Subject: Driverless rover for vegetable beds

Hello,

We scout and treat vegetable crops for growers, and we need a driverless, battery-electric field rover. We will build 25 a year for our own crews, who also repair them in a farm yard with hand tools.

The rover runs in the paths between beds. These are 1,180 mm apart between centres and 200 mm wide, and often wet. It needs 150 mm of clearance over the bed with the deck level. It must pass a 1.8 m gate, fit a 2.4 m trailer bed and turn round on a 4 m headland. Empty, it may weigh 350 kg at most. We load it with a hoist from above.

Our tool modules weigh up to 50 kg and bolt down on four M10 screws, 140 x 500 mm apart. Under that load we want to raise and lower the rear by at least 250 mm, to level the deck on a slope. It should drive at 4.5 km/h, climb 15 % on soft soil and hold there with the power off.

The supply is 48 V, as on our other equipment. Reckon on an average draw of 450 W for six hours. One person must be able to change the batteries, so nothing in that job may weigh over 20 kg. The rover lives outdoors and is to meet IP54. Anyone beside it, or holding a radio stop, must be able to stop all drives even if the computer has hung.

This is a mid-priced machine: cost matters, but so does a lost day in the field.

Our workshop has welding, milling, turning, sawing, sheet metal work, a router and printers. Regular suppliers do castings, forgings, gears, mouldings, formed plastics, laser cutting, grinding, coatings and circuit boards.

Regards

# The design

**What the paths and the headland ask for**

I take 345 kg for the empty rover, an estimate until one is weighed, so 395 kg loaded, or 3.87 kN. It stands on four points in uneven paths. The case that sizes the running gear is therefore half of that on one corner: 1.94 kN up, with 0.6 of it, 1.16 kN, sideways at the ground.

Four wheels would be simplest. But in a 200 mm path the rear has to carry the tools without digging in. A 150 mm belt with 250 mm between its outer rollers lays down 0.0375 m². A 470 mm wheel of the same width must sink 36 mm to do that. Four tracks would float best, but they could only steer by skidding, which tears up the path. I put tracks at the rear, where the payload sits, and steered wheels in front, all on the 1,180 mm gauge.

For the headland, the rover pivots about the midpoint between its tracks, which run in opposite directions. The front axle is 1,455 mm ahead, so each wheel must stand at atan(1455/590) = 68°, the two turned opposite ways. A tie rod can't do that as well as normal steering, so each wheel has its own motor and ±90° of range. The front cameras sweep the widest circle, about 3.6 m across.

**Driving and steering**

On 15 % the slope takes 575 N. Soft soil, at an assumed resistance of 0.15, takes as much again: 1,150 N. Each sprocket has 13 teeth at 40 mm pitch, an effective radius of 83 mm, so 40 N m gives 483 N. Each front hub motor gives 35/0.235 = 149 N. Together that is 1,260 N at rated torque. The tracks reach 167 x 0.52 = 87 m/min and the wheels 89, so their top speeds nearly match. The track motors' 4 N m brakes act through 18:1 and hold 870 N per side.

Turning a standing tyre with a quarter of the load takes about 28 N m (0.7 x 969 N x 0.042 m). A worm gearmotor of 12 N m through 18 and 60 teeth gives 38 N m, with 60 at peak. Half the rover on one wheel asks 57, which needs the peak; the friction is assumed, so this must be tested.

The kingpin runs in two 32006 taper roller bearings, back to back, with effective centres about 45 mm apart. The side force works 0.61 m below them, so the lower one sees about 16.3 kN and the upper 15.1. Their seats are in one turned housing so that they line up. The fork hangs from the kingpin on six M8 screws. A screw head on its crown trips the straight-ahead sensor and meets polyurethane buffers at 97°.

**Raising the rear under load**

A single trailing arm has fewer joints. But the arms swing 35° in all, and a leg fixed to one arm would tilt as far, while the track's rocking stops are at ±15°. Two 490 mm arms and a leg form a parallelogram, so the leg keeps its attitude to the body. On flat ground the track then only has to take up the body's own pitch, about 8° at most.

From 8° above level to 27° below, the sprocket moves 490 x (sin 8° + sin 27°) = 291 mm. The actuator lies diagonally between the arms, with a lever of 110 to 128 mm. At the poor end it needs 1.94 x 485/110 = 8.55 kN of its 10 kN, even before I take off the weight of the leg and track. If the rover stands on two opposite corners, a track carries about 58 % of it, so this force and the pin stress below rise by a sixth. It uses 75 mm of its 100 mm stroke, so a full lift takes about 15 s. The arms' edges stay 29 mm apart at the top of travel, more than the 25 mm that a finger needs. At the bottom they open to 70 mm, though, which lets in a hand, and a hand needs 100. Plates on the upper arm alone would have to end 25 mm short of the lower arm's knee tube, and as the tube then draws 65 mm away from them, the gap beside it would let in a hand again. So both arms carry 1.5 mm plates on their flanks: the upper arm's reach back from its front pivot, the lower arm's forward from its knee tube. Over the whole lift they lap over the other arm by at least 9 mm, and over each other by at least 32. At the bottom about 20 mm stays open at the lower plates' rear corners, behind the leg plates. From behind, between the leg plates, the 70 mm still let in a hand. Before release a plate on each inner leg must close that way in from knee to knee, clear of the arms' ends; it isn't in the model yet. What fingers can reach past it, and at those corners, must be tried on the first rover.

Each track frame is two 4 mm plates around five live axles. If the track stands on its rear idler at full adjustment, 1.94 x 0.359 = 696 N m goes into two stop pins at 53 mm radius, 6.6 kN each. The load sits 24 mm from the pins' root, so at 20 mm diameter they see 201 MPa in S355. That holds only if both pins share the load: one alone would see 402 MPa, over the steel's 355. So before release they must be thickened. A damped 700 N gas spring presses the track's tail down with about 54 N m against pitching when it brakes.

The track gearmotors lie up along the legs. Their gearboxes are the lowest parts over the bed, at 166 mm.

**Frame, batteries and skin**

At 25 a year no casting die or injection mould pays. The frame is welded from 40 mm square tube: 3 mm wall below and in the rear uprights, where the running gear pulls, and 2 mm in the rest. Forks, arms, legs and the outriggers' side plates are laser-cut S355; the folded webs that close the outriggers are S235. Seats for rolling bearings are turned in separate aluminium housings, so after welding only the holes for the linkage's bushes and pins need reaming. The body's covers are 1.5 and 2 mm aluminium on foam tape. The top housing is vacuum-formed ASA, as one shell has no corner seams to leak and its tool is affordable at this volume.

Six M10 bosses go right through the deck rails. Four of them fit the module pattern, over a cross beam. With the module off, two of these and the front pair take lifting eyes. The tracks draw the centre of mass rearward, to an estimated 0.82 m behind the front axle. In a hoist lift with a factor of two, each rail then puts about 2.1 kN on the rear upper cross tube, 270 mm inside its upright. That is 567 N m on 3.5 cm³, or 162 MPa.

One 48 V pack would weigh about 37 kg. Two 24 V, 80 Ah packs in series weigh 18.7 kg each. They lie in the side sills, low down, and slide out on runners behind folding doors. The tracks leave no room lengthwise, so the bays reach 50 mm further in than the outriggers, over the bed.

**Cables and stopping**

Motor leads and signal leads run down each outrigger in separate bundles, without splices. The hub lead makes a loop for steering and the track cable one for the lift. Two stop buttons and a radio receiver feed a two-channel safety relay with two contactors in series. The computer isn't in that chain.

**Building and servicing it**

Frame, floor and tail box come first. The complete outriggers are then offered up from below and bolted through eight posts. Forks, wheels, brackets, arms and the finished track units follow, then electronics, lid, side covers and last the top housing. A belt slips on sideways, once the side door, the outer leg plate and the outer track wheels are off and the rear idler is drawn in.

**Check against the brief**

- Paths and gauge: met, 1,180 mm, with a 150 mm belt and 120 mm tyre in the 200 mm path.
- Clearance: met with the deck level, 166 mm on firm ground and 154 mm with the belts' lugs sunk in. A rut deeper than 16 mm takes it below 150. How deep yours get is still to be asked; deeper ones need higher gearboxes. With the rear fully lowered, the door skirts in line with the paths drop to about 110 mm, and the battery bays, which reach 40 mm over the bed, to about 120.
- Gate of 1.8 m: met, 1.58 m over the side cameras and about 1.65 m with the wheels at 90°.
- Trailer bed of 2.4 m: met, 2.12 m, or 2.15 m with the idler out and the track rocked.
- Headland: 3.6 m of the 4 by geometry; scrub on wet soil is to be tested.
- Mass: 345 kg estimated, only 5 under the limit, so to be weighed. A rough sum over the pieces gives 337 kg; the other 8 are for cables, paint and sealant.
- Hoisting: the cross tube sees 162 of S235's 235 MPa; the whole path needs a proof lift.
- Payload pattern: met, four M10 at 140 x 500 mm. Rear travel: 291 mm against 250. With the rover on two opposite corners, the actuator needs 8.55 x 58/50 = 9.9 kN of its 10, less what the leg and track weigh, plus bush friction; both must be worked out, then the lift tested under load.
- Speed: met by the motors' ratings, 5.2 km/h against 4.5.
- Slope: holding is met by force, 1,740 N of brake against 575. The climb isn't shown: 1,260 N is under a tenth above the 1,150, which rests on an assumed resistance and leaves out the belts' drag. Both must be measured, and grip tested.
- Supply: met, two 24 V packs in series give 48 V.
- Six hours: met by new packs, 2 x 24 x 80/450 = 8.5 h from full to empty. At 60 Ah they would last 2 x 24 x 60/450 = 6.4 h from full to empty, but only new and run right down; an aged pack, or a reserve of 10 %, would fall short. At 80 Ah, less a fifth for age and a tenth in reserve, they last 2 x 24 x 80 x 0.8 x 0.9/450 = 6.1 h. That rests on assumed losses, so with age it isn't shown: a sample pack's capacity and fade must be measured.
- Battery change: 18.7 kg each, scaled from 14 kg at 60 Ah (14 x 80/60). That is close under the 20, so the sample must be weighed too.
- IP54 and the stop chain: to be tested.
- Repair with hand tools: covers, packs, motors, pins and belts are screwed or pinned, but pressed bearings and bushes need a press. So the yard keeps spare axle and kingpin units, bearing holders and arms, with theirs already pressed in at the workshop, and swaps them whole.
- Cost: not costed; parts and hours must be priced before release.

Some weak spots stay open. The front tyres press harder on the soil than the tracks; if they rut on trial, they must be wider. There is no sprung suspension, so a wheel can go light until the slow lift corrects it; the grip left then must be worked out. The belt tensioner has no recoil spring for a trapped stone and must get one. The driver trays also cover the rear post bolts, so a tray must come off before an outrigger does; you have yet to be asked about that delay.

design.py (build123d, millimetres) builds the pieces and their assembly, and ends with product, the parts list, where each made piece names the folder of its shop programs. Its other words: bodies: what moves as one, the first standing still; joins: how the copies of a body hold; joints: a tree, each at 0 in the pose drawn; stops: copies that meet at the end of a range; loops: pins that close a linkage; couples: gears, screws, belts and cables; rolls: how it runs on the floor; cables: drawn only; order: each copy with the way it comes from, and how far; show: about six seconds of the product at work; along: threaded on before the wire is fixed; yearly: how many are made in a year; spec: the ratings, loads, sizes and flows of such a product; drives: what moves each axis; tools: tool points with their payload; tolerances: datums, sizes and fits that matter, by piece. Part 1 of 5:

FILE: design.py
"""Agricultural field rover: two steered hub-motor wheels in front, two rubber tracks on lifting parallelograms behind.

x runs from the front axle to the rear. A side's running gear is laid out in w, the distance outward from its own middle plane.
"""

import math

from build123d import *


def polar(r, degrees, about=(0, 0)):
    return (about[0] + r * math.cos(math.radians(degrees)), about[1] + r * math.sin(math.radians(degrees)))


def circle_of(count, pitch_d, first=0):
    return [polar(pitch_d / 2, first + 360 * k / count) for k in range(count)]


def both(*values):
    return [s * v for v in values for s in (-1, 1)]


def grid(xs, ys):
    return [(x, y) for x in xs for y in ys]


# ---------------------------------------------------------------- sizes

HALF_GAUGE = 590
SIDES = {"left": -1, "right": 1}

# Stock thicknesses; a bend's inner radius is one thickness
SKIN, LID_T, SHEET, CHANNEL_T, SHELF_T, TRACK_PLATE_T, TRAY_T, PLATE, HEAVY = 1.5, 2, 2.5, 3, 3, 4, 5, 6, 8

# Metric threads: pitch, clearance hole
PITCH = {3: 0.5, 4: 0.7, 5: 0.8, 6: 1, 8: 1.25, 10: 1.5, 12: 1.75}
CLEAR = {3: 3.4, 4: 4.5, 5: 5.5, 6: 6.6, 8: 9, 10: 11, 12: 13.5}
EDGE = 0.5  # chamfer of turned edges
CUT_EDGE = 0.3  # break of the cut edges that a hand meets
SEAT_UNDER, CUP_UNDER, SEAT_OVER = 0.02, 0.03, 0.01  # bearing seats: N7 in aluminium, P7 for taper cups, k6 on shafts
SPIGOT_PLAY = 0.2  # of a turned spigot in a laser-cut hole
FINE_PITCH = 1.5
TAP_DEPTH, SHORT_TAP = 20, 16  # thread in the ends of pins, axles and spacers
CLINCH_NUT = {5: (6.4, 8.7, 2), 6: (8.7, 11, 4)}  # self-clinching nuts: hole, body, height
RIVET_NUT = {5: (7, 10, 1, 12, 5.5), 6: (9, 13, 1.5, 14, 6.5)}  # blind rivet nuts: hole, head, its height, shank, thread
CLINCH_HOLE, RIVET_HOLE = CLINCH_NUT[5][0], RIVET_NUT[5][0]
PROUD = RIVET_NUT[5][2]  # a cover lies on the rivet nuts' heads, this far off the frame
TAPE_WIDTH, TAPE_T, TAPE_ROW = 7, 1.5, 10  # foam tape in that gap, squeezed by a third
BUTTON_HOLE = 22.3  # IEC 60947-5-1
GLAND_HOLE = 25.2  # M25 x 1.5
GROMMET_HOLE, GROMMET_BORE, CABLE_PLAY = 25, 19, 0.1
STUD_HOLE = 16.2  # antenna studs, M16 x 1.5 and 5/8-11

# Frame of square tube
TUBE, TUBE_WALL, TUBE_BORE_R = 40, 3, 2
LIGHT_WALL = 2  # of the upper frame, which carries covers and payload; the lower frame and the rear uprights take the running gear
TUBE_CORNER = TUBE_WALL + TUBE_BORE_R
FRAME_FRONT, FRAME_REAR, RAIL_END = 300, 1150, 1270
FRAME_BOTTOM, DECK = 437, 833
FRAME_TOP = DECK - PROUD
RAIL_Z, TOP_Z, WAIST_Z = FRAME_BOTTOM + TUBE / 2, FRAME_TOP - TUBE / 2, 625
RAIL_TOP = FRAME_BOTTOM + TUBE
RAIL_W = 70
FRAME_W = RAIL_W + TUBE / 2
FRAME_Y = HALF_GAUGE + FRAME_W
FRAME_MID, BAY = (FRAME_FRONT + FRAME_REAR) / 2, FRAME_REAR - FRAME_FRONT - 2 * TUBE
PLUG_HEAD = 3
RAIL_FRONT = FRAME_FRONT + PLUG_HEAD  # the outer rails are plugged at both ends
RAIL_MID = (RAIL_FRONT + RAIL_END) / 2
UPRIGHT = FRAME_TOP - FRAME_BOTTOM - 2 * TUBE
FRAME_ENDS = (FRAME_FRONT + TUBE / 2, FRAME_REAR - TUBE / 2)
SEAM_Y, DECK_RAIL_Y, BEARER_Y = 380, 250, 180
SEAM_GAP, SCREW_ROW = 0.5, 9  # a panel's edge and its screws, from the middle of the tube
SIDE_SCREW_X = (460, 670, 880, 1090)
NOSE_SCREW_Y, POD_SCREW_Y = (60, 320), (440, 620)
FLOOR_SCREW_X, FLOOR_END_Y = (480, 780, 1060), (-420, 0, 420)
POST_X, POST_L, POST_T = (361, 965), 80, 30
POST_ACCESS, DRIVER_ACCESS = 25, 14
DOWEL, DOWEL_X, DOWEL_SUNK, DOWEL_HOLE = (6, 20), 16, 12, 6.2  # ISO 2338: two clock each post on the sill, one pilots it into the outer rail
CRUSH_TUBE_D, CRUSH_TUBE_WALL = 16, 2.5
# Six M10 bosses under the lid take the payload's bolts, or lifting and lashing eyes; button screws close them
DECK_BOSS_D, DECK_BOSS_X, PAYLOAD_X = 18, (400, 940, 1080), 1010
DECK_BOSSES = grid(DECK_BOSS_X, both(DECK_RAIL_Y))

# Covers
POD_REAR, TAIL_REAR, TAIL_Y = 1250 + PROUD, 1350, HALF_GAUGE - FRAME_W - PROUD
NOSE_X, TAIL_X, COVER_W, FLOOR_TOP = FRAME_FRONT - PROUD, FRAME_REAR + PROUD, FRAME_W + PROUD, FRAME_BOTTOM
POD_MID, POD_Y = (NOSE_X + POD_REAR) / 2, HALF_GAUGE + COVER_W
BAND_BOTTOM = 458
LIP, LIP_SCREW, LIP_SCREW_Y = 26, 16, (-300, 0, 300)
ISOLATOR_AT, CHARGE_AT, MARKER_AT, MARKER_SCREWS = (420, 520), (362, 505), (1202, 555), 26
TRUNK_GLAND_X, TRUNK_W, BATTERY_GLAND_X = 396, 20, 437  # power and signals each have their gland
TAIL_GLAND, TAIL_CAMERA_Z = (440, 600), 768
NOSE_GROMMET_Z = 750
SHELF_FRONT, SHELF_WIDTH, SHELF_DROP, WHIP_X, STEREO_X, STEREO_SCREWS = 110, 160, 48, 220, 140, 40
FLOOR_Z = FLOOR_TOP - SKIN
COVER_Y = SEAM_Y - SEAM_GAP
FLOOR_SCREWS = grid(FLOOR_SCREW_X, both(BEARER_Y, HALF_GAUGE + RAIL_W)) + grid(FRAME_ENDS, FLOOR_END_Y)
LID_SCREWS = grid(SIDE_SCREW_X, both(SEAM_Y - SCREW_ROW))
BAND_SCREWS = grid(SIDE_SCREW_X, (RAIL_Z + SCREW_ROW, WAIST_Z - SCREW_ROW))
POD_FRONT_SCREWS, NOSE_SCREWS = grid(POD_SCREW_Y, (RAIL_Z, TOP_Z)), grid(both(*NOSE_SCREW_Y), (RAIL_Z, TOP_Z))
TAIL_SCREWS = grid(both(POD_SCREW_Y[0]), (RAIL_Z, TOP_Z))
TAIL_NUTS = grid(LIP_SCREW_Y, (FLOOR_Z + LIP_SCREW, DECK - LIP_SCREW))
POD_TOP_SCREWS = grid(SIDE_SCREW_X, both(SEAM_Y + SCREW_ROW))
POD_SIDE_SCREWS = grid(SIDE_SCREW_X, (WAIST_Z + SCREW_ROW,))
BLANKING_SCREWS = grid(both(POD_SCREW_Y[1]), (RAIL_Z,))  # front and rear cross tubes are drilled alike

# Runs of foam tape, from corner to corner
TAPE_FRONT, TAPE_Z = FRAME_ENDS[0] - TAPE_ROW, (RAIL_Z + TAPE_ROW, TOP_Z + TAPE_ROW)
DECK_TAPE = [((x, -FRAME_Y + 6), (x, FRAME_Y - 6)) for x in (TAPE_FRONT, FRAME_ENDS[1])] + [((TAPE_FRONT, y), (FRAME_ENDS[1], y)) for y in both(SEAM_Y, DECK_RAIL_Y)]
DECK_TAPE += [((PAYLOAD_X, -DECK_RAIL_Y), (PAYLOAD_X, DECK_RAIL_Y))]
NOSE_TAPE = [((-HALF_GAUGE - RAIL_W, z), (HALF_GAUGE + RAIL_W, z)) for z in TAPE_Z] + [((y, TAPE_Z[0]), (y, TAPE_Z[1])) for y in both(SEAM_Y, HALF_GAUGE + RAIL_W)]
SIDE_TAPE = [((x, RAIL_Z + SCREW_ROW), (x, RAIL_TOP + UPRIGHT - 4)) for x in FRAME_ENDS] + [((FRAME_ENDS[0], z), (FRAME_ENDS[1], z)) for z in (RAIL_Z + SCREW_ROW, WAIST_Z)]
TAIL_TAPE = [((-54, 0), (54, 0))]
SEAM_TAPE = [((0, TAPE_Z[0]), (0, FRAME_TOP - 4))]  # on the bracket's edge, where the tail box meets it
CORNER_PAD_T, TAIL_SEAL_T, TAIL_TOP = 3.5, 4.5, DECK - 3  # pads close the upper cross tubes' ends; the tail box's edge bites into a seal under the lid
TAIL_SEAL_X, TAIL_SEAL_Y = (TAIL_X + TAPE_WIDTH / 2, TAIL_REAR - TAPE_WIDTH / 2), COVER_Y - TAPE_WIDTH / 2
TAIL_SEAL = [((TAIL_SEAL_X[0], y), (TAIL_SEAL_X[1], y)) for y in both(TAIL_SEAL_Y)] + [((TAIL_SEAL_X[1], -TAIL_SEAL_Y), (TAIL_SEAL_X[1], TAIL_SEAL_Y))]

# Top housing: x of front and rear, half width, height, at foot, shoulder and roof
HOUSING_ROWS = ((318, 885, 200, 0), (330, 792, 186, 116), (370, 722, 125, 173))
HOUSING_WALL, HOUSING_CREASE, HOUSING_CORNER, HOUSING_ROOT = 2.5, 28, 12, 4
HOUSING_FLANGE = (300, 905, 224)
HOUSING_SCREWS = grid((365, 530, 695, 860), both(214))
GASKET_T, GASKET_SQUEEZED, GASKET_WIDTH = 2, 1.7, 20
LIMITER_D, LIMITER_L, LIMITER_HEAD, LIMITER_HOLE = 7, GASKET_SQUEEZED + HOUSING_WALL, (13, 1), 8.5
COMPUTER_AT, RECEIVER_AT, UNIT_SCREWS = (480, 0), (660, 0), grid(both(30), both(45))
DISH_X, MAST_X, BLADE_AT, BLADE, COAX_HOLE = 1180, 1290, (1330, -100), (20, 130, 270), 10
LID_GROMMETS, COAX_AT = ((585, -125), (585, 125), (755, 0)), ((DISH_X, 45), (MAST_X, 0))
MAST_BACKING = (100, 160)
MAST_D, MAST_WALL, MAST_L, FOOT, FOOT_SCREWS = 22, 2, 370, 66, grid(both(24), both(24))
YAGI_L, YAGI_SWING, YAGI_FIRST, YAGI_PITCH, YAGI_ELEMENTS = 750, -47, 270, 58, 9

# Sill: the battery bay
SILL_FRONT, SILL_REAR, SILL_BOTTOM, SILL_TOP = 400, 1130, 195, 365
SILL_MID = (SILL_FRONT + SILL_REAR) / 2
SILL_IN, SILL_OUT, HINGE_Z, DRIP_EDGE = 90, 102, 212, 3
INSIDE = SILL_IN - SHEET
BAY_IN = 140  # the battery bay reaches further in than the outrigger, over the bed
BAY_BACK = BAY_IN - SHEET
SILL_TOP_FRONT = 337
DOOR_KNEE, DOOR_SHOULDER, DOOR_END = 322, 1248, 1404
DOORWAY = [(SILL_OUT, SILL_BOTTOM + 5), (SILL_OUT, DOOR_KNEE), (SILL_IN, SILL_TOP - 1.8)]  # the door's outer face, from below
DOOR_SLOPE = math.degrees(math.atan2(DOORWAY[2][1] - DOOR_KNEE, SILL_IN - SILL_OUT))
DOOR_LINE = DOORWAY[:2] + [polar(-2, DOOR_SLOPE, DOORWAY[2])]  # it ends under the sill's drip edge
HINGE_X, HINGE_D, HINGE_L, HINGE_OFF = (503, 1076), 14, 80, 7.5
BAY_X = (SILL_FRONT + SHEET, SILL_REAR - SHEET)
DOOR_JAMB, DOOR_LINTEL, RUNNER, RUNNER_WALL, RUNNER_L, RUNNER_X, RUNNER_W = 28, 338, 25, 2, 226, 220, -21
RUNNER_TOP = SILL_BOTTOM + SHEET + RUNNER  # higher than lip and hinges: the pack slides straight out
DOOR_SCREW_X, DOOR_SCREW_AT = [SILL_MID + x for x in both(115, 345)], polar(-16, DOOR_SLOPE, DOORWAY[2])
DOOR_RIB_X, DOOR_RIB_Z, DOOR_RIB = (SILL_REAR + 4, 1380), 262, 20
PAD_L, PAD_T, PAD_WINDOW = 46, 12, (22, 100)
PACK, PACK_EAR, PACK_SCREWS = (590, 200, 110), 22, grid(both(309), (35, 85))

# Outrigger and steering head
HEAD_FRONT, HEAD_REAR, HEAD_FLOOR, HEAD_TOP = -120, 186, 584, 671
HEAD_DECK = HEAD_FLOOR + HEAVY
HEAD_MID, CHEEK_FRONT = (HEAD_FLOOR + HEAD_TOP) / 2, 68
INNER_CHEEK_FRONT = 40  # the head's wall is shorter on this side, to clear the brake's ram
HEAD_OPENING, HEAD_TAPE_ROW = (HEAD_FRONT + 15, HEAD_REAR - 8.5, 68), 4
HEAD_CORNERS = [(x, s * (SILL_IN - HEAD_TAPE_ROW)) for x, s in ((HEAD_FRONT + HEAD_TAPE_ROW, -1), (HEAD_REAR - HEAD_TAPE_ROW, -1), (HEAD_REAR - HEAD_TAPE_ROW, 1), (HEAD_FRONT + HEAD_TAPE_ROW, 1))]
HEAD_TAPE = [sorted(run) for run in zip(HEAD_CORNERS, HEAD_CORNERS[1:] + HEAD_CORNERS[:1])]
FRONT_WEB = ((128, HEAD_FLOOR), (128, 560), (272, 283), (272, SILL_BOTTOM), (SILL_FRONT, SILL_BOTTOM))
REAR_WEB = ((SILL_TOP_FRONT, SILL_TOP), (318, SILL_TOP), (HEAD_REAR, 578), (HEAD_REAR, HEAD_TOP))
SLOPE = math.degrees(math.atan2(REAR_WEB[2][1] - REAR_WEB[1][1], REAR_WEB[2][0] - REAR_WEB[1][0]))
CLIP_AT = [polar(59 + 24 * k, SLOPE, REAR_WEB[1]) for k in range(6)]
TRUNK_Z, BUNDLE_D, HUB_LEAD_D, TRACK_LEAD_D, CLIP_REACH = 652, 17, 9, 14, 13
# Cables side by side in a grommet or gland: where, and how thick
POWER_LEADS = {"hub motor": (-4, 0, HUB_LEAD_D), "steering motor": (5, 0, 7)}
SIGNAL_LEADS = {"side camera": (-3, -3, 5), "front camera": (3, -3, 5), "buttons": (-5, 2.5, 4), "home": (0, 2.5, 3), "stop": (5, 2.5, 4)}
PACK_LEADS = {"minus": (-4.6, 0, 8.5), "plus": (4.6, 0, 8.5), "charge": (0, 6.8, 5)}
NOSE_LEADS, BRACKET_LEADS = [(z, 0, 4) for z in both(3)], [(-5.5, 0, 6), (0.5, 0, 4), (5.5, 0, 4)]
HUB_LEAD_AT, HUB_LEAD_HOLE = (136, TRUNK_Z), 14
HEAD_SCREWS = grid((-95, 35, 165), both(77))
BUTTON_X, BUTTON_Z = (-87, -40, 20), HEAD_MID
CAMERA_X, CAMERA_Z, CAMERA_SCREWS, CAMERA_LEAD = 112, HEAD_MID, 24, 12

# Steering drive
STEER_RANGE = 90
MODULE, GEAR_TEETH, PINION_TEETH, BACKLASH, GEAR_WIDTH = 2, 60, 18, 0.15, 16
PINION_X = MODULE * (GEAR_TEETH + PINION_TEETH) / 2
FORK_TOP, CROWN_HOLE, HOUSING_HOLE = 565, 30, 70
TAPER = (30, 55, 17)  # 32006
LOWER_CUP, UPPER_CUP, SEAL_Z, GEAR_Z = 601, 618, 576, 643
GEAR_SEAT = UPPER_CUP + TAPER[2]
KINGPIN = [(CROWN_HOLE - SPIGOT_PLAY, -7, 0), (78, 0, 9), (40, 9, 19), (TAPER[0] + SEAT_OVER, 19, 36), (TAPER[0] - 0.02, 36, 91), (27.6, 91, 95), (30, 95, 104)]  # ends in M30 x 1.5
KINGPIN_SCREWS, KINGPIN_KEY_Z = circle_of(6, 60, 30), 80
KINGPIN_SEAL, GEAR_SEAL, HOUSING_TOP = (40, 62, 7), (42, 55, 7), GEAR_Z - 1 - SEAL_Z  # a lip seal below the bearings, and one above them on the gear's hub
KINGPIN_HOUSING = [(110, 0, HEAD_FLOOR - SEAL_Z), (HOUSING_HOLE - 0.05, HEAD_FLOOR - SEAL_Z, HOUSING_TOP)]
CUP_SEAT = TAPER[1] - CUP_UNDER
KINGPIN_BORE = [(62, 0, 7.5), (CUP_SEAT, 7.5, LOWER_CUP - SEAL_Z), (48, LOWER_CUP - SEAL_Z, UPPER_CUP - SEAL_Z), (CUP_SEAT, UPPER_CUP - SEAL_Z, HOUSING_TOP)]
KINGPIN_HOUSING_SCREWS = circle_of(4, 90, 45)
GEAR = [(GEAR_SEAL[0], GEAR_SEAT - GEAR_Z, 0), (MODULE * (GEAR_TEETH + 2), 0, GEAR_WIDTH)]
GEAR_BORE = [(TAPER[0], GEAR_SEAT - GEAR_Z, GEAR_WIDTH)]
PINION, PINION_BORE = [(MODULE * (PINION_TEETH + 2), 0, GEAR_WIDTH)], [(14.02, 0, GEAR_WIDTH)]
KEY_W, KEY_HUB = 8, 3.3  # DIN 6885
SHORT_KEY, LONG_KEY, WHEEL_KEY = (KEY_W, 7, 20, 4), (KEY_W, 7, 32, 4), (6, 6, 14, 3.5)  # width, height, length, depth in the shaft
PINION_KEY_W, PINION_KEY_TO = 5, 9.3
WORM_SCREWS, WORM_SPIGOT = grid((-12, 26), both(22)), 20
STOP_R, BUFFER_ANGLE, SENSOR_Z = 68, 68, HEAD_FLOOR + 4
BUFFER_AT = [polar(STOP_R, a) for a in both(BUFFER_ANGLE)]  # the fork meets them 7 degrees past its range
STOP_PIN_D, STOP_PIN_L, STOP_PIN_Z, BUFFER = 16, 36, FORK_TOP + 2, (15.5, 22, 15)

# Fork and wheel
TYRE_D, TYRE_WIDTH, BEAD_D, RIM_D, RIM_WIDTH, HUB_D, SPOKES, TREAD_BLOCKS = 470, 120, 254, 282, 70, 124, 10, 36
RIM_WELL = 110  # radius of the drop centre: with one side of a bead down in it, the other passes the flange
AXLE_Z = TYRE_D / 2
FORK_L, FORK_IN, FORK_BOTTOM, FORK_TOE = 160, 72, 200, 58
FORK_OUT = FORK_IN + PLATE
FORK_WINDOW, GUSSET_H = (100, 287, 493), 60
AXLE_D, AXLE_FLATS, AXLE_END = 14, 10, 101
TORQUE_SCREW, FORK_CLIP_Z = 38, 525

# Lift linkage: a parallelogram, worked out from the sprocket's axis
SPROCKET_AT = (1455, 235)
LEG_L, LEG_ANGLE, ARM_GAP, ARM_L, ARM_ANGLE = 506, 48.5, 128, 490, -3
ARM_UP, ARM_DOWN = 11, 24
UPPER_KNEE, LOWER_KNEE = polar(LEG_L, LEG_ANGLE, SPROCKET_AT), polar(LEG_L - ARM_GAP, LEG_ANGLE, SPROCKET_AT)
UPPER_PIVOT, LOWER_PIVOT = polar(-ARM_L, ARM_ANGLE, UPPER_KNEE), polar(-ARM_L, ARM_ANGLE, LOWER_KNEE)
ARM_H, ARM_W = 80, 45
ARM_WINDOW = [(256, 0, 24), (304, 0, 32)]  # in the lower arm's web, close round the actuator's motor
ARM_SHOULDER = ARM_H / 2 - 3 * CHANNEL_T  # top of the flanges where they run on past the web
ARM_EDGE = 27  # pivots to the flanges' edges: at the actuator's end switch the arms stay over 25 apart, for a finger (ISO 13854)
# Guards on both arms' flanks keep hands out from the sides, not from behind: how far along the arm and toward the other one. The lower arm's run outside the upper arm's
GUARD_L, GUARD_REACH, GUARD_OFF = 245, 106, {"upper": SHEET, "lower": HEAVY}
PIN_D, BUSH_OD, BUSH_L, BUSH_FLANGE, PIVOT_TUBE_D = 20, 23, 16.5, 1.5, 32
BRACKET_IN, LEG_IN, PIVOT_PLAY = 52, 82, 0.5
BRACKET_OUT, LEG_OUT = BRACKET_IN + PLATE, LEG_IN + PLATE
PIVOT_TUBE_W, KNEE_TUBE_W = BRACKET_IN - BUSH_FLANGE - PIVOT_PLAY, LEG_IN - BUSH_FLANGE - PIVOT_PLAY
PIVOT_PIN, KNEE_PIN = [(PIN_D - 0.05, -BRACKET_OUT, BRACKET_OUT)], [(PIN_D - 0.05, -LEG_OUT, LEG_OUT)]
CAP_D, KNEE_CAP_D = 44, 64
BRACKET_BOTTOM, BRACKET_BOLT_Z, BRACKET_GROMMET_Z, CHEEK_Z = RAIL_Z + 6, (505, 720), 755, (490, 700)
BRACKET_FACE = FRAME_REAR + PLATE
LEG_SPACER, LEG_SPACER_AT = [(40, -LEG_IN, LEG_IN)], (170, 270)
LAMP_X, LAMP_SCREWS = 400, grid((-18,), both(30))
# The actuator crosses the parallelogram, from the upper arm's pivot to the lower arm's knee. Its lever is 110 at least,
# so half of the loaded rover on one track asks 8.6 kN of its 10. Its end switches lie just past ARM_UP and 10 degrees past ARM_DOWN
RAM_AT, RAM_EYE, RAM_PIN, RAM_FORK, RAM_CLOSED, RAM_ACCESS = (54, 8), 14, 12.2, 8.2, 300, 26  # RAM_AT: from an arm's tube, along it and toward its web


def ram_ends(arm_angle):
    """The actuator's foot and head."""
    along, off = RAM_AT
    return polar(off, arm_angle + 90, polar(along, arm_angle, UPPER_PIVOT)), polar(off, arm_angle - 90, polar(ARM_L - along, arm_angle, LOWER_PIVOT))


RAM_FOOT, RAM_HEAD = ram_ends(ARM_ANGLE)
RAM_ANGLE = math.degrees(math.atan2(RAM_HEAD[1] - RAM_FOOT[1], RAM_HEAD[0] - RAM_FOOT[0]))
RAM_RANGE = [round(math.dist(*ram_ends(ARM_ANGLE + a)) - math.dist(RAM_FOOT, RAM_HEAD)) for a in (ARM_UP, -ARM_DOWN)]

# Track unit, from the sprocket's axis
BELT_WIDTH, BELT_T, BELT_LUG, BELT_GUIDE = 150, 10, 12, 10
BELT_PITCH, GUIDE_ROW = 40, (32, 42)  # the guide lugs run outside the plates, between them and the wheels
SPROCKET_TEETH, IDLER_D, ROLLER_D = 13, 120, 90
SPROCKET_D = SPROCKET_TEETH * BELT_PITCH / math.pi - BELT_T
IDLER_AT = ((-168, -125), (344, -125))
ROLLER_AT = [(60 + 125 * k, BELT_LUG + BELT_T + ROLLER_D / 2 - SPROCKET_AT[1]) for k in (-1, 0, 1)]
AXLES_AT = [IDLER_AT[0], *ROLLER_AT, IDLER_AT[1]]
BELT_WHEELS = [(0, 0, SPROCKET_D / 2), (*IDLER_AT[0], IDLER_D / 2), (*ROLLER_AT[0], ROLLER_D / 2), (*ROLLER_AT[2], ROLLER_D / 2), (*IDLER_AT[1], IDLER_D / 2)]
TRACK_IN = 26
TRACK_OUT = TRACK_IN + TRACK_PLATE_T
TRACK_SPACER, TRACK_SPACER_AT = [(20, -TRACK_IN, TRACK_IN)], ((-92, -78), (-2, -140), (125, -100))
TENSION_AT, TENSION_BAR, TENSION_TRAVEL, TENSION_ROD, TENSION_SEAT = (250, -125), 25, (-10, 15), 120, 18
TENSION_CLAMPS = grid((0,), both(34))  # screws that lock the rear idler square, in both plates
SPANNER_SLOT = (14, 50)
ROCK_RANGE, ROCK_R, YOKE_W, YOKE_T, YOKE_ARM, YOKE_TUBE_D, YOKE_TUBE_WALL = 15, 53, 64, 12, 36, 65, 4
YOKE_PIN = [(20, 0, 24), (STOP_PIN_D, 24, 40)]  # thick at the root; the tip passes the bearing holder into the arc slot
ROCK_ANGLES = (LEG_ANGLE, LEG_ANGLE + 180)
STRUT_TOP, STRUT_FOOT = (80, 0), (122.5, -155)
STRUT_PIN_D = 16
STRUT_PIN = [(STRUT_PIN_D, -YOKE_W, -TRACK_IN), TRACK_SPACER[0], (STRUT_PIN_D, TRACK_IN, TRACK_OUT - 0.5)]  # the spigot ends inside the outer plate, so that its cap clamps
WHEEL_BEARING, SHAFT_BEARING = (20, 42, 12), (25, 52, 15)  # 6004 and 6205
SEAT_W = TRACK_OUT - WHEEL_BEARING[2]
AXLE_HOLE, HOLDER_HOLE, SPROCKET_HOLE = 50, 56, 45
AXLE_HOUSING = [(AXLE_HOLE - SPIGOT_PLAY, -TRACK_OUT, -TRACK_IN), (56, -TRACK_IN, TRACK_IN), (AXLE_HOLE - SPIGOT_PLAY, TRACK_IN, TRACK_OUT)]
TENSION_HOUSING = [AXLE_HOUSING[0], (84, -TRACK_IN, TRACK_IN), AXLE_HOUSING[2]]
AXLE_HOUSING_BORE = [(WHEEL_BEARING[1] - SEAT_UNDER, -TRACK_OUT, -SEAT_W), (36, -SEAT_W, SEAT_W), (WHEEL_BEARING[1] - SEAT_UNDER, SEAT_W, TRACK_OUT)]
TRACK_AXLE_W = 68
AXLE_SEATS = [(WHEEL_BEARING[0] + SEAT_OVER, SEAT_W, TRACK_OUT), (WHEEL_BEARING[0] - 0.05, TRACK_OUT, TRACK_AXLE_W)]  # bearing, wheel
TRACK_AXLE = [(d, -end, -start) for d, start, end in AXLE_SEATS[::-1]] + [(25, -SEAT_W, SEAT_W)] + AXLE_SEATS
WHEEL_BOSS, WHEEL_WIDTH, WHEEL_WEB, WHEEL_RIM = GUIDE_ROW[1] + 1.5 - TRACK_OUT, 44, TRACK_AXLE_W - TRACK_OUT - 0.2, 11
WHEEL_KEY_W, WHEEL_KEYWAY = 39.5, (WHEEL_KEY[0], WHEEL_BEARING[0] / 2 + 2.8)  # each wheel is keyed to its axle
IDLER, ROLLER = ([(25, 0, 2), (36, 2, WHEEL_BOSS), (d, WHEEL_BOSS, WHEEL_WIDTH)] for d in (IDLER_D, ROLLER_D))
IDLER_BORE, ROLLER_BORE = ([(WHEEL_BEARING[0], 0, WHEEL_WEB), (d - 2 * WHEEL_RIM, WHEEL_WEB, WHEEL_WIDTH)] for d in (IDLER_D, ROLLER_D))

# Sprocket shaft
HUB_W, SLEEVE_L = 34, 14
HOLDER, HOLDER_BORE = [(HOLDER_HOLE - SPIGOT_PLAY, -4, 0), (84, 0, 8), (64, 8, 19)], [(46, -4, 4), (SHAFT_BEARING[1] - SEAT_UNDER, 4, 19)]
HOLDER_PCD, SPROCKET_PCD, GEARBOX_PCD = 72, 66, 85
HOLDER_SCREWS = circle_of(4, HOLDER_PCD)
SPROCKET_HUB = [(30, -HUB_W, 2 - HUB_W), (42, 2 - HUB_W, -6), (SPROCKET_HOLE - SPIGOT_PLAY, -6, HEAVY / 2), (82, HEAVY / 2, 12), (42, 12, HUB_W - 2), (30, HUB_W - 2, HUB_W)]
SPROCKET_HUB_BORE, SPROCKET_SCREWS = [(SHAFT_BEARING[0], -HUB_W, HUB_W)], circle_of(6, SPROCKET_PCD, 30)
SLEEVE, SLEEVE_BORE = [(32, 0, SLEEVE_L)], [(25.1, 0, SLEEVE_L)]
SHAFT_HEAD_W, SHAFT_END_W, SHAFT_KEY_W = HUB_W + 2 * SHAFT_BEARING[2] + SLEEVE_L, -150, (0, -115)
SPROCKET_SHAFT, SHAFT_CAP_D = [(SHAFT_BEARING[0] - 0.02, SHAFT_END_W + 1, SHAFT_HEAD_W)], 40  # g6: the bearings slide on, and the end screws clamp their inner rings
GEARBOX_SPIGOT, GEARBOX_SCREWS, GEARBOX_AXIS = 55, circle_of(4, GEARBOX_PCD, 45), 50

# Bought units
WORM_BOX, WORM_CAN, WORM_OFFSET = 46, 98, -36
GEARBOX, MOTOR_END = 96, 262
RAM_LUG, RAM_ROD, RAM_TUBE, RAM_WIDTH, RAM_OFFSET, RAM_GEARS, RAM_CAN = 34, 30, 50, 66, 60, (18, 73), (60, 115)
STRUT_L, STRUT_STROKE, STRUT_ROD, STRUT_TUBE, STRUT_EYE = 185, 50, 8, (18, 20, 112), (16, 10, 8.1)  # the eye: outside, thickness, hole
LAMP_R, LAMP_L = 22, 36
ANTENNA_STUD = (16, -10, 0)  # M16 x 1.5
STOP_FRONT = [(14.75, 0), (14.75, 11), (10, 11), (10, 20), (20, 20), (20, 36, 6), (0, 39)]
PUSH_FRONT = [(14.75, 0), (14.75, 11, 2), (11, 11), (11, 10), (0, 10)]
SOCKET_FRONT = [(14, 0), (14, 4), (12, 4), (12, 14, 2), (0, 14)]
MOTOR_BOX = (150, 50, 54)  # the track motor's terminal box: where, how long, how far out
PACK_PLUG, PACK_HANDLE = (60, 28, 12, 70), (190, 130, 90)  # plug: length, depth, from and to what height; handles: where, how long, how high
CONTACT_BLOCK, CHARGE_BODY, ISOLATOR_BODY = (38, 20, 45), (22, 22, 36), (56, 56, 55)
PINION_WASHER, WHEEL_WASHER, CLAMP_WASHER, POST_WASHER = (6.4, 18, 1.6), (10.5, 30, 2.5), (8.4, 16, 1.6), (13, 24, 2.5)
RAM_SCREW, STRUT_SCREW = (12, 35, 10, 16, 18, 9, 6), (8, 12, 6, 11, 13, 5.5, 4)  # ISO 7379: shoulder, thread and head, each by diameter and length; key
SENSOR_L, FOOT_T = 40, 3  # FOOT_T: ears and feet that screws bear on

# Electrics. A unit's size is its length between the mounting ears, its width and its height
EAR = 7
TRAY_X, TRAY_L, TRAY_SCREWS = 735, 540, grid(both(258), both(RAIL_W))
TRACTION_DRIVER, DUAL_DRIVER = (95, 150, 48), (80, 120, 38)
WHEEL_DRIVER_AT, DUAL_DRIVER_AT, TRACK_DRIVER_AT = (-110, 0), (15, 0), (140, 0)
BOARD_PLATE, MOUNT_AT, MOUNT_H = (600, 440), grid(both(250), both(BEARER_Y)), 20
TRAY_Z, MOUNT_Z = RAIL_TOP + PROUD + TRAY_T, RAIL_TOP + RIVET_NUT[6][2]
BOARD_PLATE_Z = MOUNT_Z + MOUNT_H + TRAY_T
FUSE, CONTACTOR, FUSE_BLOCK, BUS_BAR = (70, 40, 30), (62, 62, 72), (150, 44, 32), (150, 30, 26)
BIG_CONVERTER, SMALL_CONVERTER, NETWORK_SWITCH = (110, 150, 46), (75, 110, 36), (80, 160, 30)
LOGIC_FUSE, SAFETY_RELAY, RADIO_STOP = (44, 24, 22), (110, 45, 60), (100, 70, 36)
FUSE_AT, LOGIC_FUSE_AT, CONTACTORS_AT, PLUS_BAR_AT, MINUS_BAR_AT = (-240, 20), (-235, 100), ((-130, 20), (-130, -50)), (30, -40), (30, 40)
SAFETY_RELAY_AT, RADIO_STOP_AT = (30, -140), (30, 140)
BIG_CONVERTER_AT, SMALL_CONVERTER_AT, NETWORK_SWITCH_AT, BOARD_AT = (215, -85), (215, 95), (-140, 138), (-130, -135)
TERMINAL_H = 6
COMPUTER, RECEIVER = (150, 180, 62), (90, 130, 34)
TERMINALS = {TRACTION_DRIVER: 5, DUAL_DRIVER: 5, FUSE: 2, LOGIC_FUSE: 2, CONTACTOR: 3, FUSE_BLOCK: 8, BUS_BAR: 8, BIG_CONVERTER: 4, SMALL_CONVERTER: 6}
TERMINALS |= {NETWORK_SWITCH: 9, SAFETY_RELAY: 7, RADIO_STOP: 2, COMPUTER: 4, RECEIVER: 4}
BOARD, BOARD_SCREWS, STANDOFF_H = (110, 80, 1.6), grid((-50, 16, 50), both(35)), 10
BOARD_PLUGS = {
    "supply": (-46, 14),
    "relay": (-46, -14),
    "computer": (47, 0),
    **{f"{name} {plug}": (x, 32 * sign) for name, sign in SIDES.items() for plug, x in (("lamps", -28), ("head", -1), ("bus", 27))},
}


# ---------------------------------------------------------------- features

X, Y, Z = Vector(1, 0, 0), Vector(0, 1, 0), Vector(0, 0, 1)
UP = (Align.CENTER, Align.CENTER, Align.MIN)
DOWN = (Align.CENTER, Align.CENTER, Align.MAX)


class Outline(BaseSketchObject):
    """A polygon; a corner's third number is its radius."""

    def __init__(self, corners, mode=Mode.ADD):
        points, ends, edges = [Vector(c[0], c[1]) for c in corners], [], []
        for k, (corner, p) in enumerate(zip(corners, points)):
            if len(corner) == 2:
                ends.append((p, p))
                continue
            back, on = (points[k - 1] - p).normalized(), (points[(k + 1) % len(points)] - p).normalized()
            half, r = math.acos(back.dot(on)) / 2, corner[2]
            ends.append((p + back * (r / math.tan(half)), p + on * (r / math.tan(half))))
            edges.append(Edge.make_three_point_arc(ends[-1][0], p + (back + on).normalized() * (r / math.sin(half) - r), ends[-1][1]))
        edges += [Edge.make_line(a[1], b[0]) for a, b in zip(ends, ends[1:] + ends[:1]) if (a[1] - b[0]).length > 1e-6]
        super().__init__(Face(Wire(edges)), mode=mode)


def beside(line, distance):
    """The polyline that runs at that distance to the left of another."""
    ways = [(Vector(*b[:2]) - Vector(*a[:2])).normalized() for a, b in zip(line, line[1:])]
    lefts = [Vector(-w.Y, w.X) for w in ways[:1] + ways + ways[-1:]]
    return [tuple(Vector(*p[:2]) + (a + b) * (distance / (1 + a.dot(b))))[:2] for p, a, b in zip(line, lefts, lefts[1:])]


class Folded(Outline):
    """Section of a sheet folded along a polyline; the metal lies to its left."""

    def __init__(self, line, t):
        near, far = list(line), beside(line, t)
        for k, (a, b, c) in enumerate(zip(line, line[1:], line[2:]), 1):
            turns_left = (b[0] - a[0]) * (c[1] - b[1]) > (b[1] - a[1]) * (c[0] - b[0])
            near[k], far[k] = (*near[k], 2 * t if turns_left else t), (*far[k], t if turns_left else 2 * t)
        super().__init__(near + far[::-1])


def tangents(wheels):
    """For a band drawn anticlockwise round wheels (x, y, r): the angles at which it meets and leaves each."""
    leaves = [math.degrees(math.atan2(b[1] - a[1], b[0] - a[0]) - math.acos((a[2] - b[2]) / math.dist(a[:2], b[:2]))) for a, b in zip(wheels, wheels[1:] + wheels[:1])]
    return [(leaves[k - 1], leaves[k - 1] + (leaves[k] - leaves[k - 1]) % 360) for k in range(len(wheels))]


def band(wheels, grow=0):
    """The arcs and straights of that band, in order."""
    arcs = [[polar(r + grow, a, (x, y)) for a in (on, (on + off) / 2, off)] for (x, y, r), (on, off) in zip(wheels, tangents(wheels))]
    return [e for a, b in zip(arcs, arcs[1:] + arcs[:1]) for e in (Edge.make_three_point_arc(*a), Edge.make_line(a[2], b[0]))]


class Hull(BaseSketchObject):
    """What a taut band round circles encloses."""

    def __init__(self, wheels, grow=0, mode=Mode.ADD):
        super().__init__(Face(Wire(band(wheels, grow))), mode=mode)


class Involute(BaseSketchObject):
    """Spur teeth of 20 degrees, one of them on +x."""

    def __init__(self, teeth, mode=Mode.ADD):
        pitch_r = MODULE * teeth / 2
        base, root, tip = pitch_r * math.cos(math.radians(20)), pitch_r - 1.25 * MODULE, pitch_r + MODULE
        roll = lambda r: math.tan(a := math.acos(min(base / r, 1))) - a
        half = lambda r: math.degrees((math.pi * MODULE / 2 - BACKLASH) / (2 * pitch_r) + roll(pitch_r) - roll(r))
        radii, edges = [max(base, root) + (tip - max(base, root)) * f for f in (0, 0.1, 0.35, 0.65, 1)], []
        for k in range(teeth):
            at, gap = 360 * k / teeth, 180 / teeth
            for s in (-1, 1):
                edges.append(Edge.make_spline([Vector(polar(r, at + s * half(r))) for r in radii]))
                if root < base:
                    edges.append(Edge.make_line(polar(root, at + s * half(root)), polar(base, at + s * half(root))))
            edges.append(Edge.make_three_point_arc(*(polar(tip, at + s * half(tip)) for s in (-1, 0, 1))))
            edges.append(Edge.make_three_point_arc(*(polar(root, at + gap + s * (gap - half(root))) for s in (-1, 0, 1))))
        super().__init__(Face(Wire(edges)), mode=mode)


def pierce(d, points):
    """Round holes in the sketch at hand."""
    with Locations(*points):
        Circle(d / 2, mode=Mode.SUBTRACT)


def drill(d, points, along, depth, pointed=False):
    """Holes from these points on the face of the part at hand; a blind one may end in the drill's point."""
    with Locations(*[Plane(p, z_dir=along) for p in points]):
        Cylinder(d / 2, depth, align=UP, mode=Mode.SUBTRACT)
        if pointed:
            with Locations((0, 0, depth)):
                Cone(d / 2, 0, 0.3 * d, align=UP, mode=Mode.SUBTRACT)


def block(xs, ys, zs, mode=Mode.ADD):
    with Locations(tuple(sum(span) / 2 for span in (xs, ys, zs))):
        Box(*(abs(span[1] - span[0]) for span in (xs, ys, zs)), mode=mode)


def spin(corners, mode=Mode.ADD):
    """Revolves an outline of (radius, z) about z."""
    revolve(Plane.XZ * Face(outline_of(corners).outer_wire()), Axis.Z, mode=mode)


def outline_of(corners):
    with BuildSketch() as sketch:
        Outline(corners)
    return sketch.face()


def contour(steps, bore=False, edge=EDGE):
    """(radius, z) along steps of (diameter, from, to), with the edges that stand out chamfered."""
    way, points = 1 if bore else -1, []
    for k, (d, start, end) in enumerate(steps):
        free = [edge and (not 0 <= j < len(steps) or (steps[j][0] - d) * way > 2 * edge) for j in (k - 1, k + 1)]
        points += [(d / 2 + way * edge, start), (d / 2, start + edge)] if free[0] else [(d / 2, start)]
        points += [(d / 2, end - edge), (d / 2 + way * edge, end)] if free[1] else [(d / 2, end)]
    return points


def turn(outside, bore=(), edge=EDGE):
    """A turned body along z."""
    inner = contour(bore, True, edge) if bore else [(0, outside[0][1]), (0, outside[-1][2])]
    spin(contour(outside, False, edge) + inner[::-1])


def tap_end(d, z, into, depth=TAP_DEPTH):
    """A blind tapped hole on the axis, from the end face at z."""
    core, floor = (d - PITCH[d]) / 2, depth + 3 * PITCH[d]
    section = [(0, 0), (d / 2 + EDGE, 0), (d / 2, EDGE), (d / 2, depth), (core, depth), (core, floor), (0, floor + 0.6 * core)]
    spin([(r, z + into * deep) for r, deep in section], Mode.SUBTRACT)


def key_seat(shaft_d, z, key):
    """A closed DIN 6885 keyway in a shaft, on its +x side."""
    width, height, length, sunk = key
    with BuildSketch(Plane((shaft_d / 2 - sunk, 0, z), x_dir=(0, 0, 1), z_dir=(1, 0, 0))) as slot:
        SlotOverall(length, width)
    extrude(slot.sketch, height, mode=Mode.SUBTRACT)


def keyway(width, to, zs):
    block((0, to), both(width / 2), zs, Mode.SUBTRACT)


def square_tube(length, wall=TUBE_WALL, side=TUBE):
    """Along x, about its middle."""
    with BuildSketch(Plane.YZ) as section:
        RectangleRounded(side, side, wall + TUBE_BORE_R)
        RectangleRounded(side - 2 * wall, side - 2 * wall, TUBE_BORE_R, mode=Mode.SUBTRACT)
    extrude(section.sketch, length / 2, both=True)


def wall_holes(d, spots, face):
    """Holes in one wall of a frame tube: face is that wall's (y, z) direction, a spot is x and the offset across."""
    y, z = face
    drill(d, [(x, y * TUBE / 2 + abs(z) * off, z * TUBE / 2 + abs(y) * off) for x, off in spots], (0, -y, -z), TUBE_WALL + 1)


def hexagon(across, z, height, mode=Mode.ADD):
    with BuildSketch(Plane.XY.offset(z)) as flats:
        RegularPolygon(across / 2, 6, major_radius=False)
    extrude(flats.sketch, height, mode=mode)


def mirrored(part):
    with BuildPart() as other:
        add(mirror(part, Plane.XZ, mode=Mode.PRIVATE))
    return other.part


# ---------------------------------------------------------------- frame

TOP, BOTTOM, NEAR, FAR = (0, 1), (0, -1), (-1, 0), (1, 0)


def rail_holes(middle):
    """Both lower rails of a side: the post bolts seat inside on the bottom wall, the driver tray lies on top."""
    wall_holes(POST_ACCESS, [(x - middle, 0) for x in POST_X], TOP)
    wall_holes(CLEAR[12], [(x - middle, 0) for x in POST_X], BOTTOM)
    wall_holes(RIVET_HOLE, [(TRAY_X + x - middle, 0) for x, w in TRAY_SCREWS if w > 0], TOP)


def make_outer_rail():
    with BuildPart() as rail:
        square_tube(RAIL_END - RAIL_FRONT)
        rail_holes(RAIL_MID)
        wall_holes(5, [(x - RAIL_MID, 0) for x in FLOOR_SCREW_X], BOTTOM)
        wall_holes(DOWEL_HOLE, [(x + DOWEL_X - RAIL_MID, 0) for x in POST_X], BOTTOM)
        for face in (NEAR, FAR):  # one rail serves either side
            wall_holes(RIVET_HOLE, [(x - RAIL_MID, SCREW_ROW) for x in SIDE_SCREW_X], face)
    return rail.part


def make_inner_rail():
    with BuildPart() as rail:
        square_tube(BAY)
        rail_holes(FRAME_MID)
    return rail.part


def make_bearer():
    with BuildPart() as bearer:
        square_tube(BAY)
        wall_holes(RIVET_NUT[6][0], [(x, 0) for x, y in MOUNT_AT if y > 0], TOP)
        wall_holes(5, [(x - FRAME_MID, 0) for x in FLOOR_SCREW_X], BOTTOM)
    return bearer.part


def make_lower_cross_tube():
    with BuildPart() as tube:
        square_tube(2 * (FRAME_Y - TUBE))
        wall_holes(RIVET_HOLE, [(y, 0) for y in both(*NOSE_SCREW_Y, *POD_SCREW_Y)], FAR)
        wall_holes(5, [(y, 0) for y in FLOOR_END_Y], BOTTOM)
    return tube.part


def make_upper_cross_tube():
    with BuildPart() as tube:
        square_tube(2 * (FRAME_Y - SKIN), LIGHT_WALL)
        wall_holes(RIVET_HOLE, [(y, 0) for y in both(*NOSE_SCREW_Y, *POD_SCREW_Y)], FAR)
    return tube.part


def make_seam_rail():
    """Lies under the seam of two covers and takes the screws of both."""
    with BuildPart() as rail:
        square_tube(BAY, LIGHT_WALL)
        wall_holes(RIVET_HOLE, grid([x - FRAME_MID for x in SIDE_SCREW_X], both(SCREW_ROW)), TOP)
        for face in (NEAR, FAR):  # a driver reaches through to the post bolts and the tray's screws
            wall_holes(DRIVER_ACCESS, [(x - FRAME_MID, 0) for x in (*POST_X, *(TRAY_X + x for x, w in TRAY_SCREWS if w > 0))], face)
    return rail.part


def make_deck_rail():
    """Carries the lid, and the bosses for the payload."""
    with BuildPart() as rail:
        square_tube(BAY, LIGHT_WALL)
        for face in (TOP, BOTTOM):
            wall_holes(DECK_BOSS_D + 0.25, [(x - FRAME_MID, 0) for x in DECK_BOSS_X], face)
        for face in (NEAR, FAR):
            wall_holes(5, [(PAYLOAD_X - FRAME_MID, 0)], face)  # vents
    return rail.part


def make_deck_beam():
    # Between the deck rails, under the payload
    with BuildPart() as beam:
        square_tube(2 * DECK_RAIL_Y - TUBE, LIGHT_WALL)
    return beam.part


def make_deck_boss():
    # Welded through a deck rail; the lid lies on it
    with BuildPart() as boss:
        turn([(DECK_BOSS_D, -TUBE - PROUD, 0)])
        tap_end(10, 0, -1)
    return boss.part


def make_front_upright():
    with BuildPart() as upright:
        square_tube(UPRIGHT, LIGHT_WALL)
        wall_holes(5, [(0, 0)], TOP)  # vent
    return upright.part


def make_rear_upright():
    with BuildPart() as upright:
        square_tube(UPRIGHT)
        for face in (TOP, BOTTOM):
            wall_holes(CRUSH_TUBE_D + 0.25, [(z - RAIL_TOP - UPRIGHT / 2, 0) for z in BRACKET_BOLT_Z], face)
    return upright.part


def make_crush_tube():
    # Welded through an upright, where a bolt draws on it
    with BuildPart() as tube:
        with BuildSketch():
            Circle(CRUSH_TUBE_D / 2)
            Circle(CRUSH_TUBE_D / 2 - CRUSH_TUBE_WALL, mode=Mode.SUBTRACT)
        extrude(amount=TUBE / 2, both=True)
    return tube.part


def make_post():
    high = FLOOR_Z - SILL_TOP
    with BuildPart() as post:
        Box(POST_L, POST_T, high, align=UP)
        drill(CLEAR[12], [(0, 0, 0)], (0, 0, 1), high)
        for z, into in ((0, 1), (high, -1)):
            drill(DOWEL[0], [(x, 0, z) for x in both(DOWEL_X)], (0, 0, into), DOWEL_SUNK + 2.5, pointed=True)
    return post.part


# ---------------------------------------------------------------- covers


def camera_holes(at, into, t):
    x, y, z = at
    drill(CAMERA_LEAD, [at], into, t)
    drill(CLEAR[4], [(x, y, z + dz) for dz in both(CAMERA_SCREWS)], into, t)


def make_floor():
    # Closes the body from below, bedded on the frame in polyurethane sealant
    with BuildPart() as floor:
        with BuildSketch(Plane.XZ):
            Folded([(NOSE_X, 0), (TAIL_REAR + SKIN, 0), (TAIL_REAR + SKIN, LIP)], SKIN)
        extrude(amount=FRAME_Y, both=True)
        with BuildSketch():
            with Locations(*grid((FRAME_REAR + 150,), both(COVER_Y + 200))):
                RectangleRounded(300, 400, 4)
        extrude(amount=LIP, mode=Mode.SUBTRACT)
        drill(CLEAR[5], FLOOR_SCREWS, (0, 0, 1), SKIN)
        drill(CLEAR[12], grid(POST_X, both(HALF_GAUGE - RAIL_W, HALF_GAUGE + RAIL_W)), (0, 0, 1), SKIN)
        drill(CLEAR[6], grid([x + DOWEL_X for x in POST_X], both(HALF_GAUGE + RAIL_W)), (0, 0, 1), SKIN)
        drill(GLAND_HOLE, grid((TRUNK_GLAND_X,), both(HALF_GAUGE - TRUNK_W, HALF_GAUGE + TRUNK_W)) + grid((BATTERY_GLAND_X,), both(HALF_GAUGE)), (0, 0, 1), SKIN)
        drill(CLEAR[5], [(TAIL_REAR, y, LIP_SCREW) for y in LIP_SCREW_Y], (1, 0, 0), SKIN)
    return floor.part


def make_tail_box():
    half = [(TAIL_X + SKIN, TAIL_Y), (TAIL_X + SKIN, COVER_Y), (TAIL_REAR, COVER_Y)]
    with BuildPart() as tail:
        with BuildSketch(Plane.XY.offset(FLOOR_TOP)):
            Folded([(x, -y) for x, y in half] + half[::-1], SKIN)
        extrude(amount=TAIL_TOP - FLOOR_TOP)
        block((TAIL_REAR - 5 * SKIN, TAIL_REAR), both(COVER_Y), (FLOOR_TOP, FLOOR_TOP + LID_T), Mode.SUBTRACT)  # room for the floor's bend
        drill(CLEAR[5], [(TAIL_X, y, z) for y, z in TAIL_SCREWS], (1, 0, 0), SKIN)
        drill(GLAND_HOLE, [(TAIL_X, y, TAIL_GLAND[1]) for y in both(TAIL_GLAND[0])], (1, 0, 0), SKIN)
        drill(CLINCH_HOLE, [(TAIL_REAR, y, z) for y, z in TAIL_NUTS], (-1, 0, 0), SKIN)
        camera_holes((TAIL_REAR, 0, TAIL_CAMERA_Z), (-1, 0, 0), SKIN)
    return tail.part


def make_lid():
    with BuildPart() as lid:
        with BuildSketch(Plane.XZ):
            Folded([(NOSE_X - SKIN, 0), (TAIL_REAR, 0), (TAIL_REAR, -LIP)], LID_T)
        extrude(amount=COVER_Y, both=True)
        with BuildSketch():
            for d, spots in (
                (CLEAR[5], LID_SCREWS + [(MAST_X + x, y) for x, y in FOOT_SCREWS]),
                (CLEAR[5], [(at[0] + x, at[1] + y) for at in (COMPUTER_AT, RECEIVER_AT) for x, y in UNIT_SCREWS]),
                (CLINCH_HOLE, HOUSING_SCREWS),
                (CLEAR[10], DECK_BOSSES),
                (GROMMET_HOLE, LID_GROMMETS),
                (STUD_HOLE, [(DISH_X, 0), BLADE_AT]),
                (COAX_HOLE, COAX_AT),
            ):
                with Locations(*spots):
                    Circle(d / 2)
        extrude(amount=LID_T, mode=Mode.SUBTRACT)
        drill(CLEAR[5], [(TAIL_REAR, y, -LIP_SCREW) for y in LIP_SCREW_Y], (1, 0, 0), LID_T)
    return lid.part

def make_pod_cover():
    """Top and upper side of a pod, from the middle of its inner corner; one piece serves either side."""
    stations = [x - POD_MID for x in SIDE_SCREW_X]
    with BuildPart() as cover:
        with BuildSketch(Plane.YZ):
            Folded([(SEAM_Y + SEAM_GAP - POD_Y, 0), (0, 0), (0, WAIST_Z + SEAM_GAP - DECK)], SKIN)
        extrude(amount=POD_REAR - POD_MID, both=True)
        drill(CLEAR[5], [(x, SEAM_Y + SCREW_ROW - POD_Y, 0) for x in stations], (0, 0, 1), SKIN)
        drill(CLEAR[5], [(x, 0, WAIST_Z + SCREW_ROW - DECK) for x in stations], (0, 1, 0), SKIN)
    return cover.part


def panel(x0, x1, y0, y1, r=2):
    Outline([(x0, y0, r), (x1, y0, r), (x1, y1, r), (x0, y1, r)])


def make_side_panel():
    with BuildPart() as side:
        with BuildSketch():
            panel(NOSE_X, POD_REAR, BAND_BOTTOM, WAIST_Z - SEAM_GAP)
            pierce(CLEAR[5], BAND_SCREWS)
            pierce(BUTTON_HOLE, [ISOLATOR_AT, CHARGE_AT])
            pierce(CAMERA_LEAD, [MARKER_AT])
            pierce(CLEAR[4], [(MARKER_AT[0], MARKER_AT[1] + dz) for dz in both(MARKER_SCREWS)])
        extrude(amount=SKIN / 2, both=True)
    return side.part


def make_pod_front():
    with BuildPart() as front:
        with BuildSketch():
            panel(SEAM_Y + SEAM_GAP, POD_Y + SKIN, FLOOR_Z, DECK)
            pierce(CLEAR[5], POD_FRONT_SCREWS)
        extrude(amount=SKIN / 2, both=True)
    return front.part


def make_nose_panel():
    with BuildPart() as nose:
        with BuildSketch():
            panel(-COVER_Y, COVER_Y, FLOOR_Z, DECK)
            pierce(CLEAR[5], NOSE_SCREWS)
            pierce(GROMMET_HOLE, [(0, NOSE_GROMMET_Z)])
        extrude(amount=SKIN / 2, both=True)
    return nose.part


def make_front_shelf():
    face = NOSE_X - SKIN
    with BuildPart() as shelf:
        with BuildSketch(Plane.XZ):
            Folded([(face, -SHELF_DROP), (face, 0), (SHELF_FRONT, 0)], SHELF_T)
        extrude(amount=SHELF_WIDTH / 2, both=True)
        fillet(shelf.edges().filter_by(Axis.Z).group_by(Axis.X)[0], 15)
        drill(CLEAR[5], [(face, y, TOP_Z - DECK) for y in both(NOSE_SCREW_Y[0])], (-1, 0, 0), SHELF_T)
        drill(STUD_HOLE, [(WHIP_X, 0, 0)], (0, 0, -1), SHELF_T)
        drill(CAMERA_LEAD, [(STEREO_X, 0, 0)], (0, 0, -1), SHELF_T)
        drill(CLEAR[4], [(STEREO_X, y, 0) for y in both(STEREO_SCREWS)], (0, 0, -1), SHELF_T)
    return shelf.part


def housing_form(grow, margin):
    """The forming tool's shape on its base plate, grown by a wall."""
    foot, shoulder, roof = HOUSING_ROWS
    front, rear, half = HOUSING_FLANGE

    def profile(ups, downs):
        line = beside([(a, row[3]) for a, row in zip(ups, HOUSING_ROWS)] + [(a, row[3]) for a, row in zip(downs, HOUSING_ROWS)][::-1], grow)
        below = [tuple(Vector(a) + (Vector(a) - Vector(b)).normalized() * 10)[:2] for a, b in ((line[0], line[1]), (line[-1], line[-2]))]
        return [below[0], *[(*p, HOUSING_CREASE + grow) for p in line[1:-1]], below[1]]

    with BuildPart() as form:
        with BuildSketch(Plane.XZ):
            Outline(profile([row[0] for row in HOUSING_ROWS], [row[1] for row in HOUSING_ROWS]))
        extrude(amount=half, both=True)
        with BuildSketch(Plane.YZ):
            Outline(profile([-row[2] for row in HOUSING_ROWS], [row[2] for row in HOUSING_ROWS]))
        extrude(amount=rear, mode=Mode.INTERSECT)
        split(bisect_by=Plane.XY.offset(-2))
        corners = [e for e in form.edges() if e.center().Z > 0 and min(e.bounding_box().size.X, e.bounding_box().size.Y) > 0.1]
        fillet(corners, HOUSING_CORNER + grow)
        block((front - margin, rear + margin), both(half + margin), (-20, grow))
        fillet([w for f in form.faces().filter_by(Axis.Z) for w in f.inner_wires()][0].edges(), HOUSING_ROOT + HOUSING_WALL - grow)
    return form.part


def make_top_housing():
    front, rear, half = HOUSING_FLANGE
    with BuildPart() as housing:
        add(housing_form(HOUSING_WALL, 0))
        add(housing_form(0, 5), mode=Mode.SUBTRACT)
        drill(LIMITER_HOLE, HOUSING_SCREWS, (0, 0, 1), HOUSING_WALL)  # wide, as the plastic grows more than the lid
    return housing.part


def make_housing_gasket():
    # Lies under the housing's flange
    front, rear, half = HOUSING_FLANGE
    with BuildPart() as gasket:
        with BuildSketch():
            with Locations(((front + rear) / 2, 0)):
                RectangleRounded(rear - front, 2 * half, 3)
                RectangleRounded(rear - front - 2 * GASKET_WIDTH, 2 * (half - GASKET_WIDTH), 10, mode=Mode.SUBTRACT)
            pierce(LIMITER_D + 0.2, HOUSING_SCREWS)
        extrude(amount=GASKET_T)
    return gasket.part


def make_mast():
    with BuildPart() as mast:
        with BuildSketch():
            Circle(MAST_D / 2)
            Circle(MAST_D / 2 - MAST_WALL, mode=Mode.SUBTRACT)
        extrude(amount=MAST_L)
    return mast.part


def make_mast_foot():
    with BuildPart() as foot:
        with BuildSketch():
            RectangleRounded(FOOT, FOOT, 8)
            pierce(MAST_D + 0.3, [(0, 0)])
            pierce(5, FOOT_SCREWS)
        extrude(amount=PLATE)
    return foot.part


def make_mast_backing():
    # Spreads the mast's moment under the lid
    with BuildPart() as backing:
        with BuildSketch():
            RectangleRounded(*MAST_BACKING, 20)
            pierce(MAST_D, [(0, 0)])
            pierce(CLEAR[5], FOOT_SCREWS)
        extrude(amount=-SHELF_T)
    return backing.part


# ---------------------------------------------------------------- sill and outrigger


def make_sill():
    """Back, bottom and lip of the battery bay, about its middle."""
    with BuildPart() as sill:
        with BuildSketch(Plane.YZ):
            Folded([(-BAY_IN, SILL_TOP), (-BAY_IN, SILL_BOTTOM), (SILL_OUT, SILL_BOTTOM), (SILL_OUT, HINGE_Z - 1)], SHEET)
        extrude(amount=(SILL_REAR - SILL_FRONT) / 2, both=True)
        chamfer(sill.edges().filter_by(Axis.Y).group_by(Axis.Z)[0], CUT_EDGE)  # the ends, dressed by hand with their weld seams
        drill(CLINCH_NUT[6][0], [(x, -BAY_IN, RUNNER_TOP + z) for x, z in PACK_SCREWS], (0, 1, 0), SHEET)
        drill(8, [(x, 0, SILL_BOTTOM) for x in both(335)], (0, 0, 1), SHEET)  # drains
    return sill.part


def make_sill_top():
    """Its outer edge stands out over the door, and sheds the rain."""
    drip = SILL_IN + DRIP_EDGE
    with BuildPart() as top:
        with BuildSketch():
            Outline([(SILL_TOP_FRONT, -INSIDE, 1), (SILL_FRONT + 1, -INSIDE, 1), (SILL_FRONT + 1, -BAY_BACK, 1), (SILL_REAR, -BAY_BACK, 1), (SILL_REAR, drip, 2), (SILL_FRONT + 1, drip, 2), (SILL_FRONT + 1, INSIDE, 1), (SILL_TOP_FRONT, INSIDE, 1)])
            pierce(CLEAR[12], grid(POST_X, both(RAIL_W)))
            pierce(CLEAR[6], grid([x + dx for x in POST_X for dx in both(DOWEL_X)], both(RAIL_W)))
            pierce(GROMMET_HOLE, [(BATTERY_GLAND_X, 0)])
        extrude(amount=SHEET / 2, both=True)
    return top.part
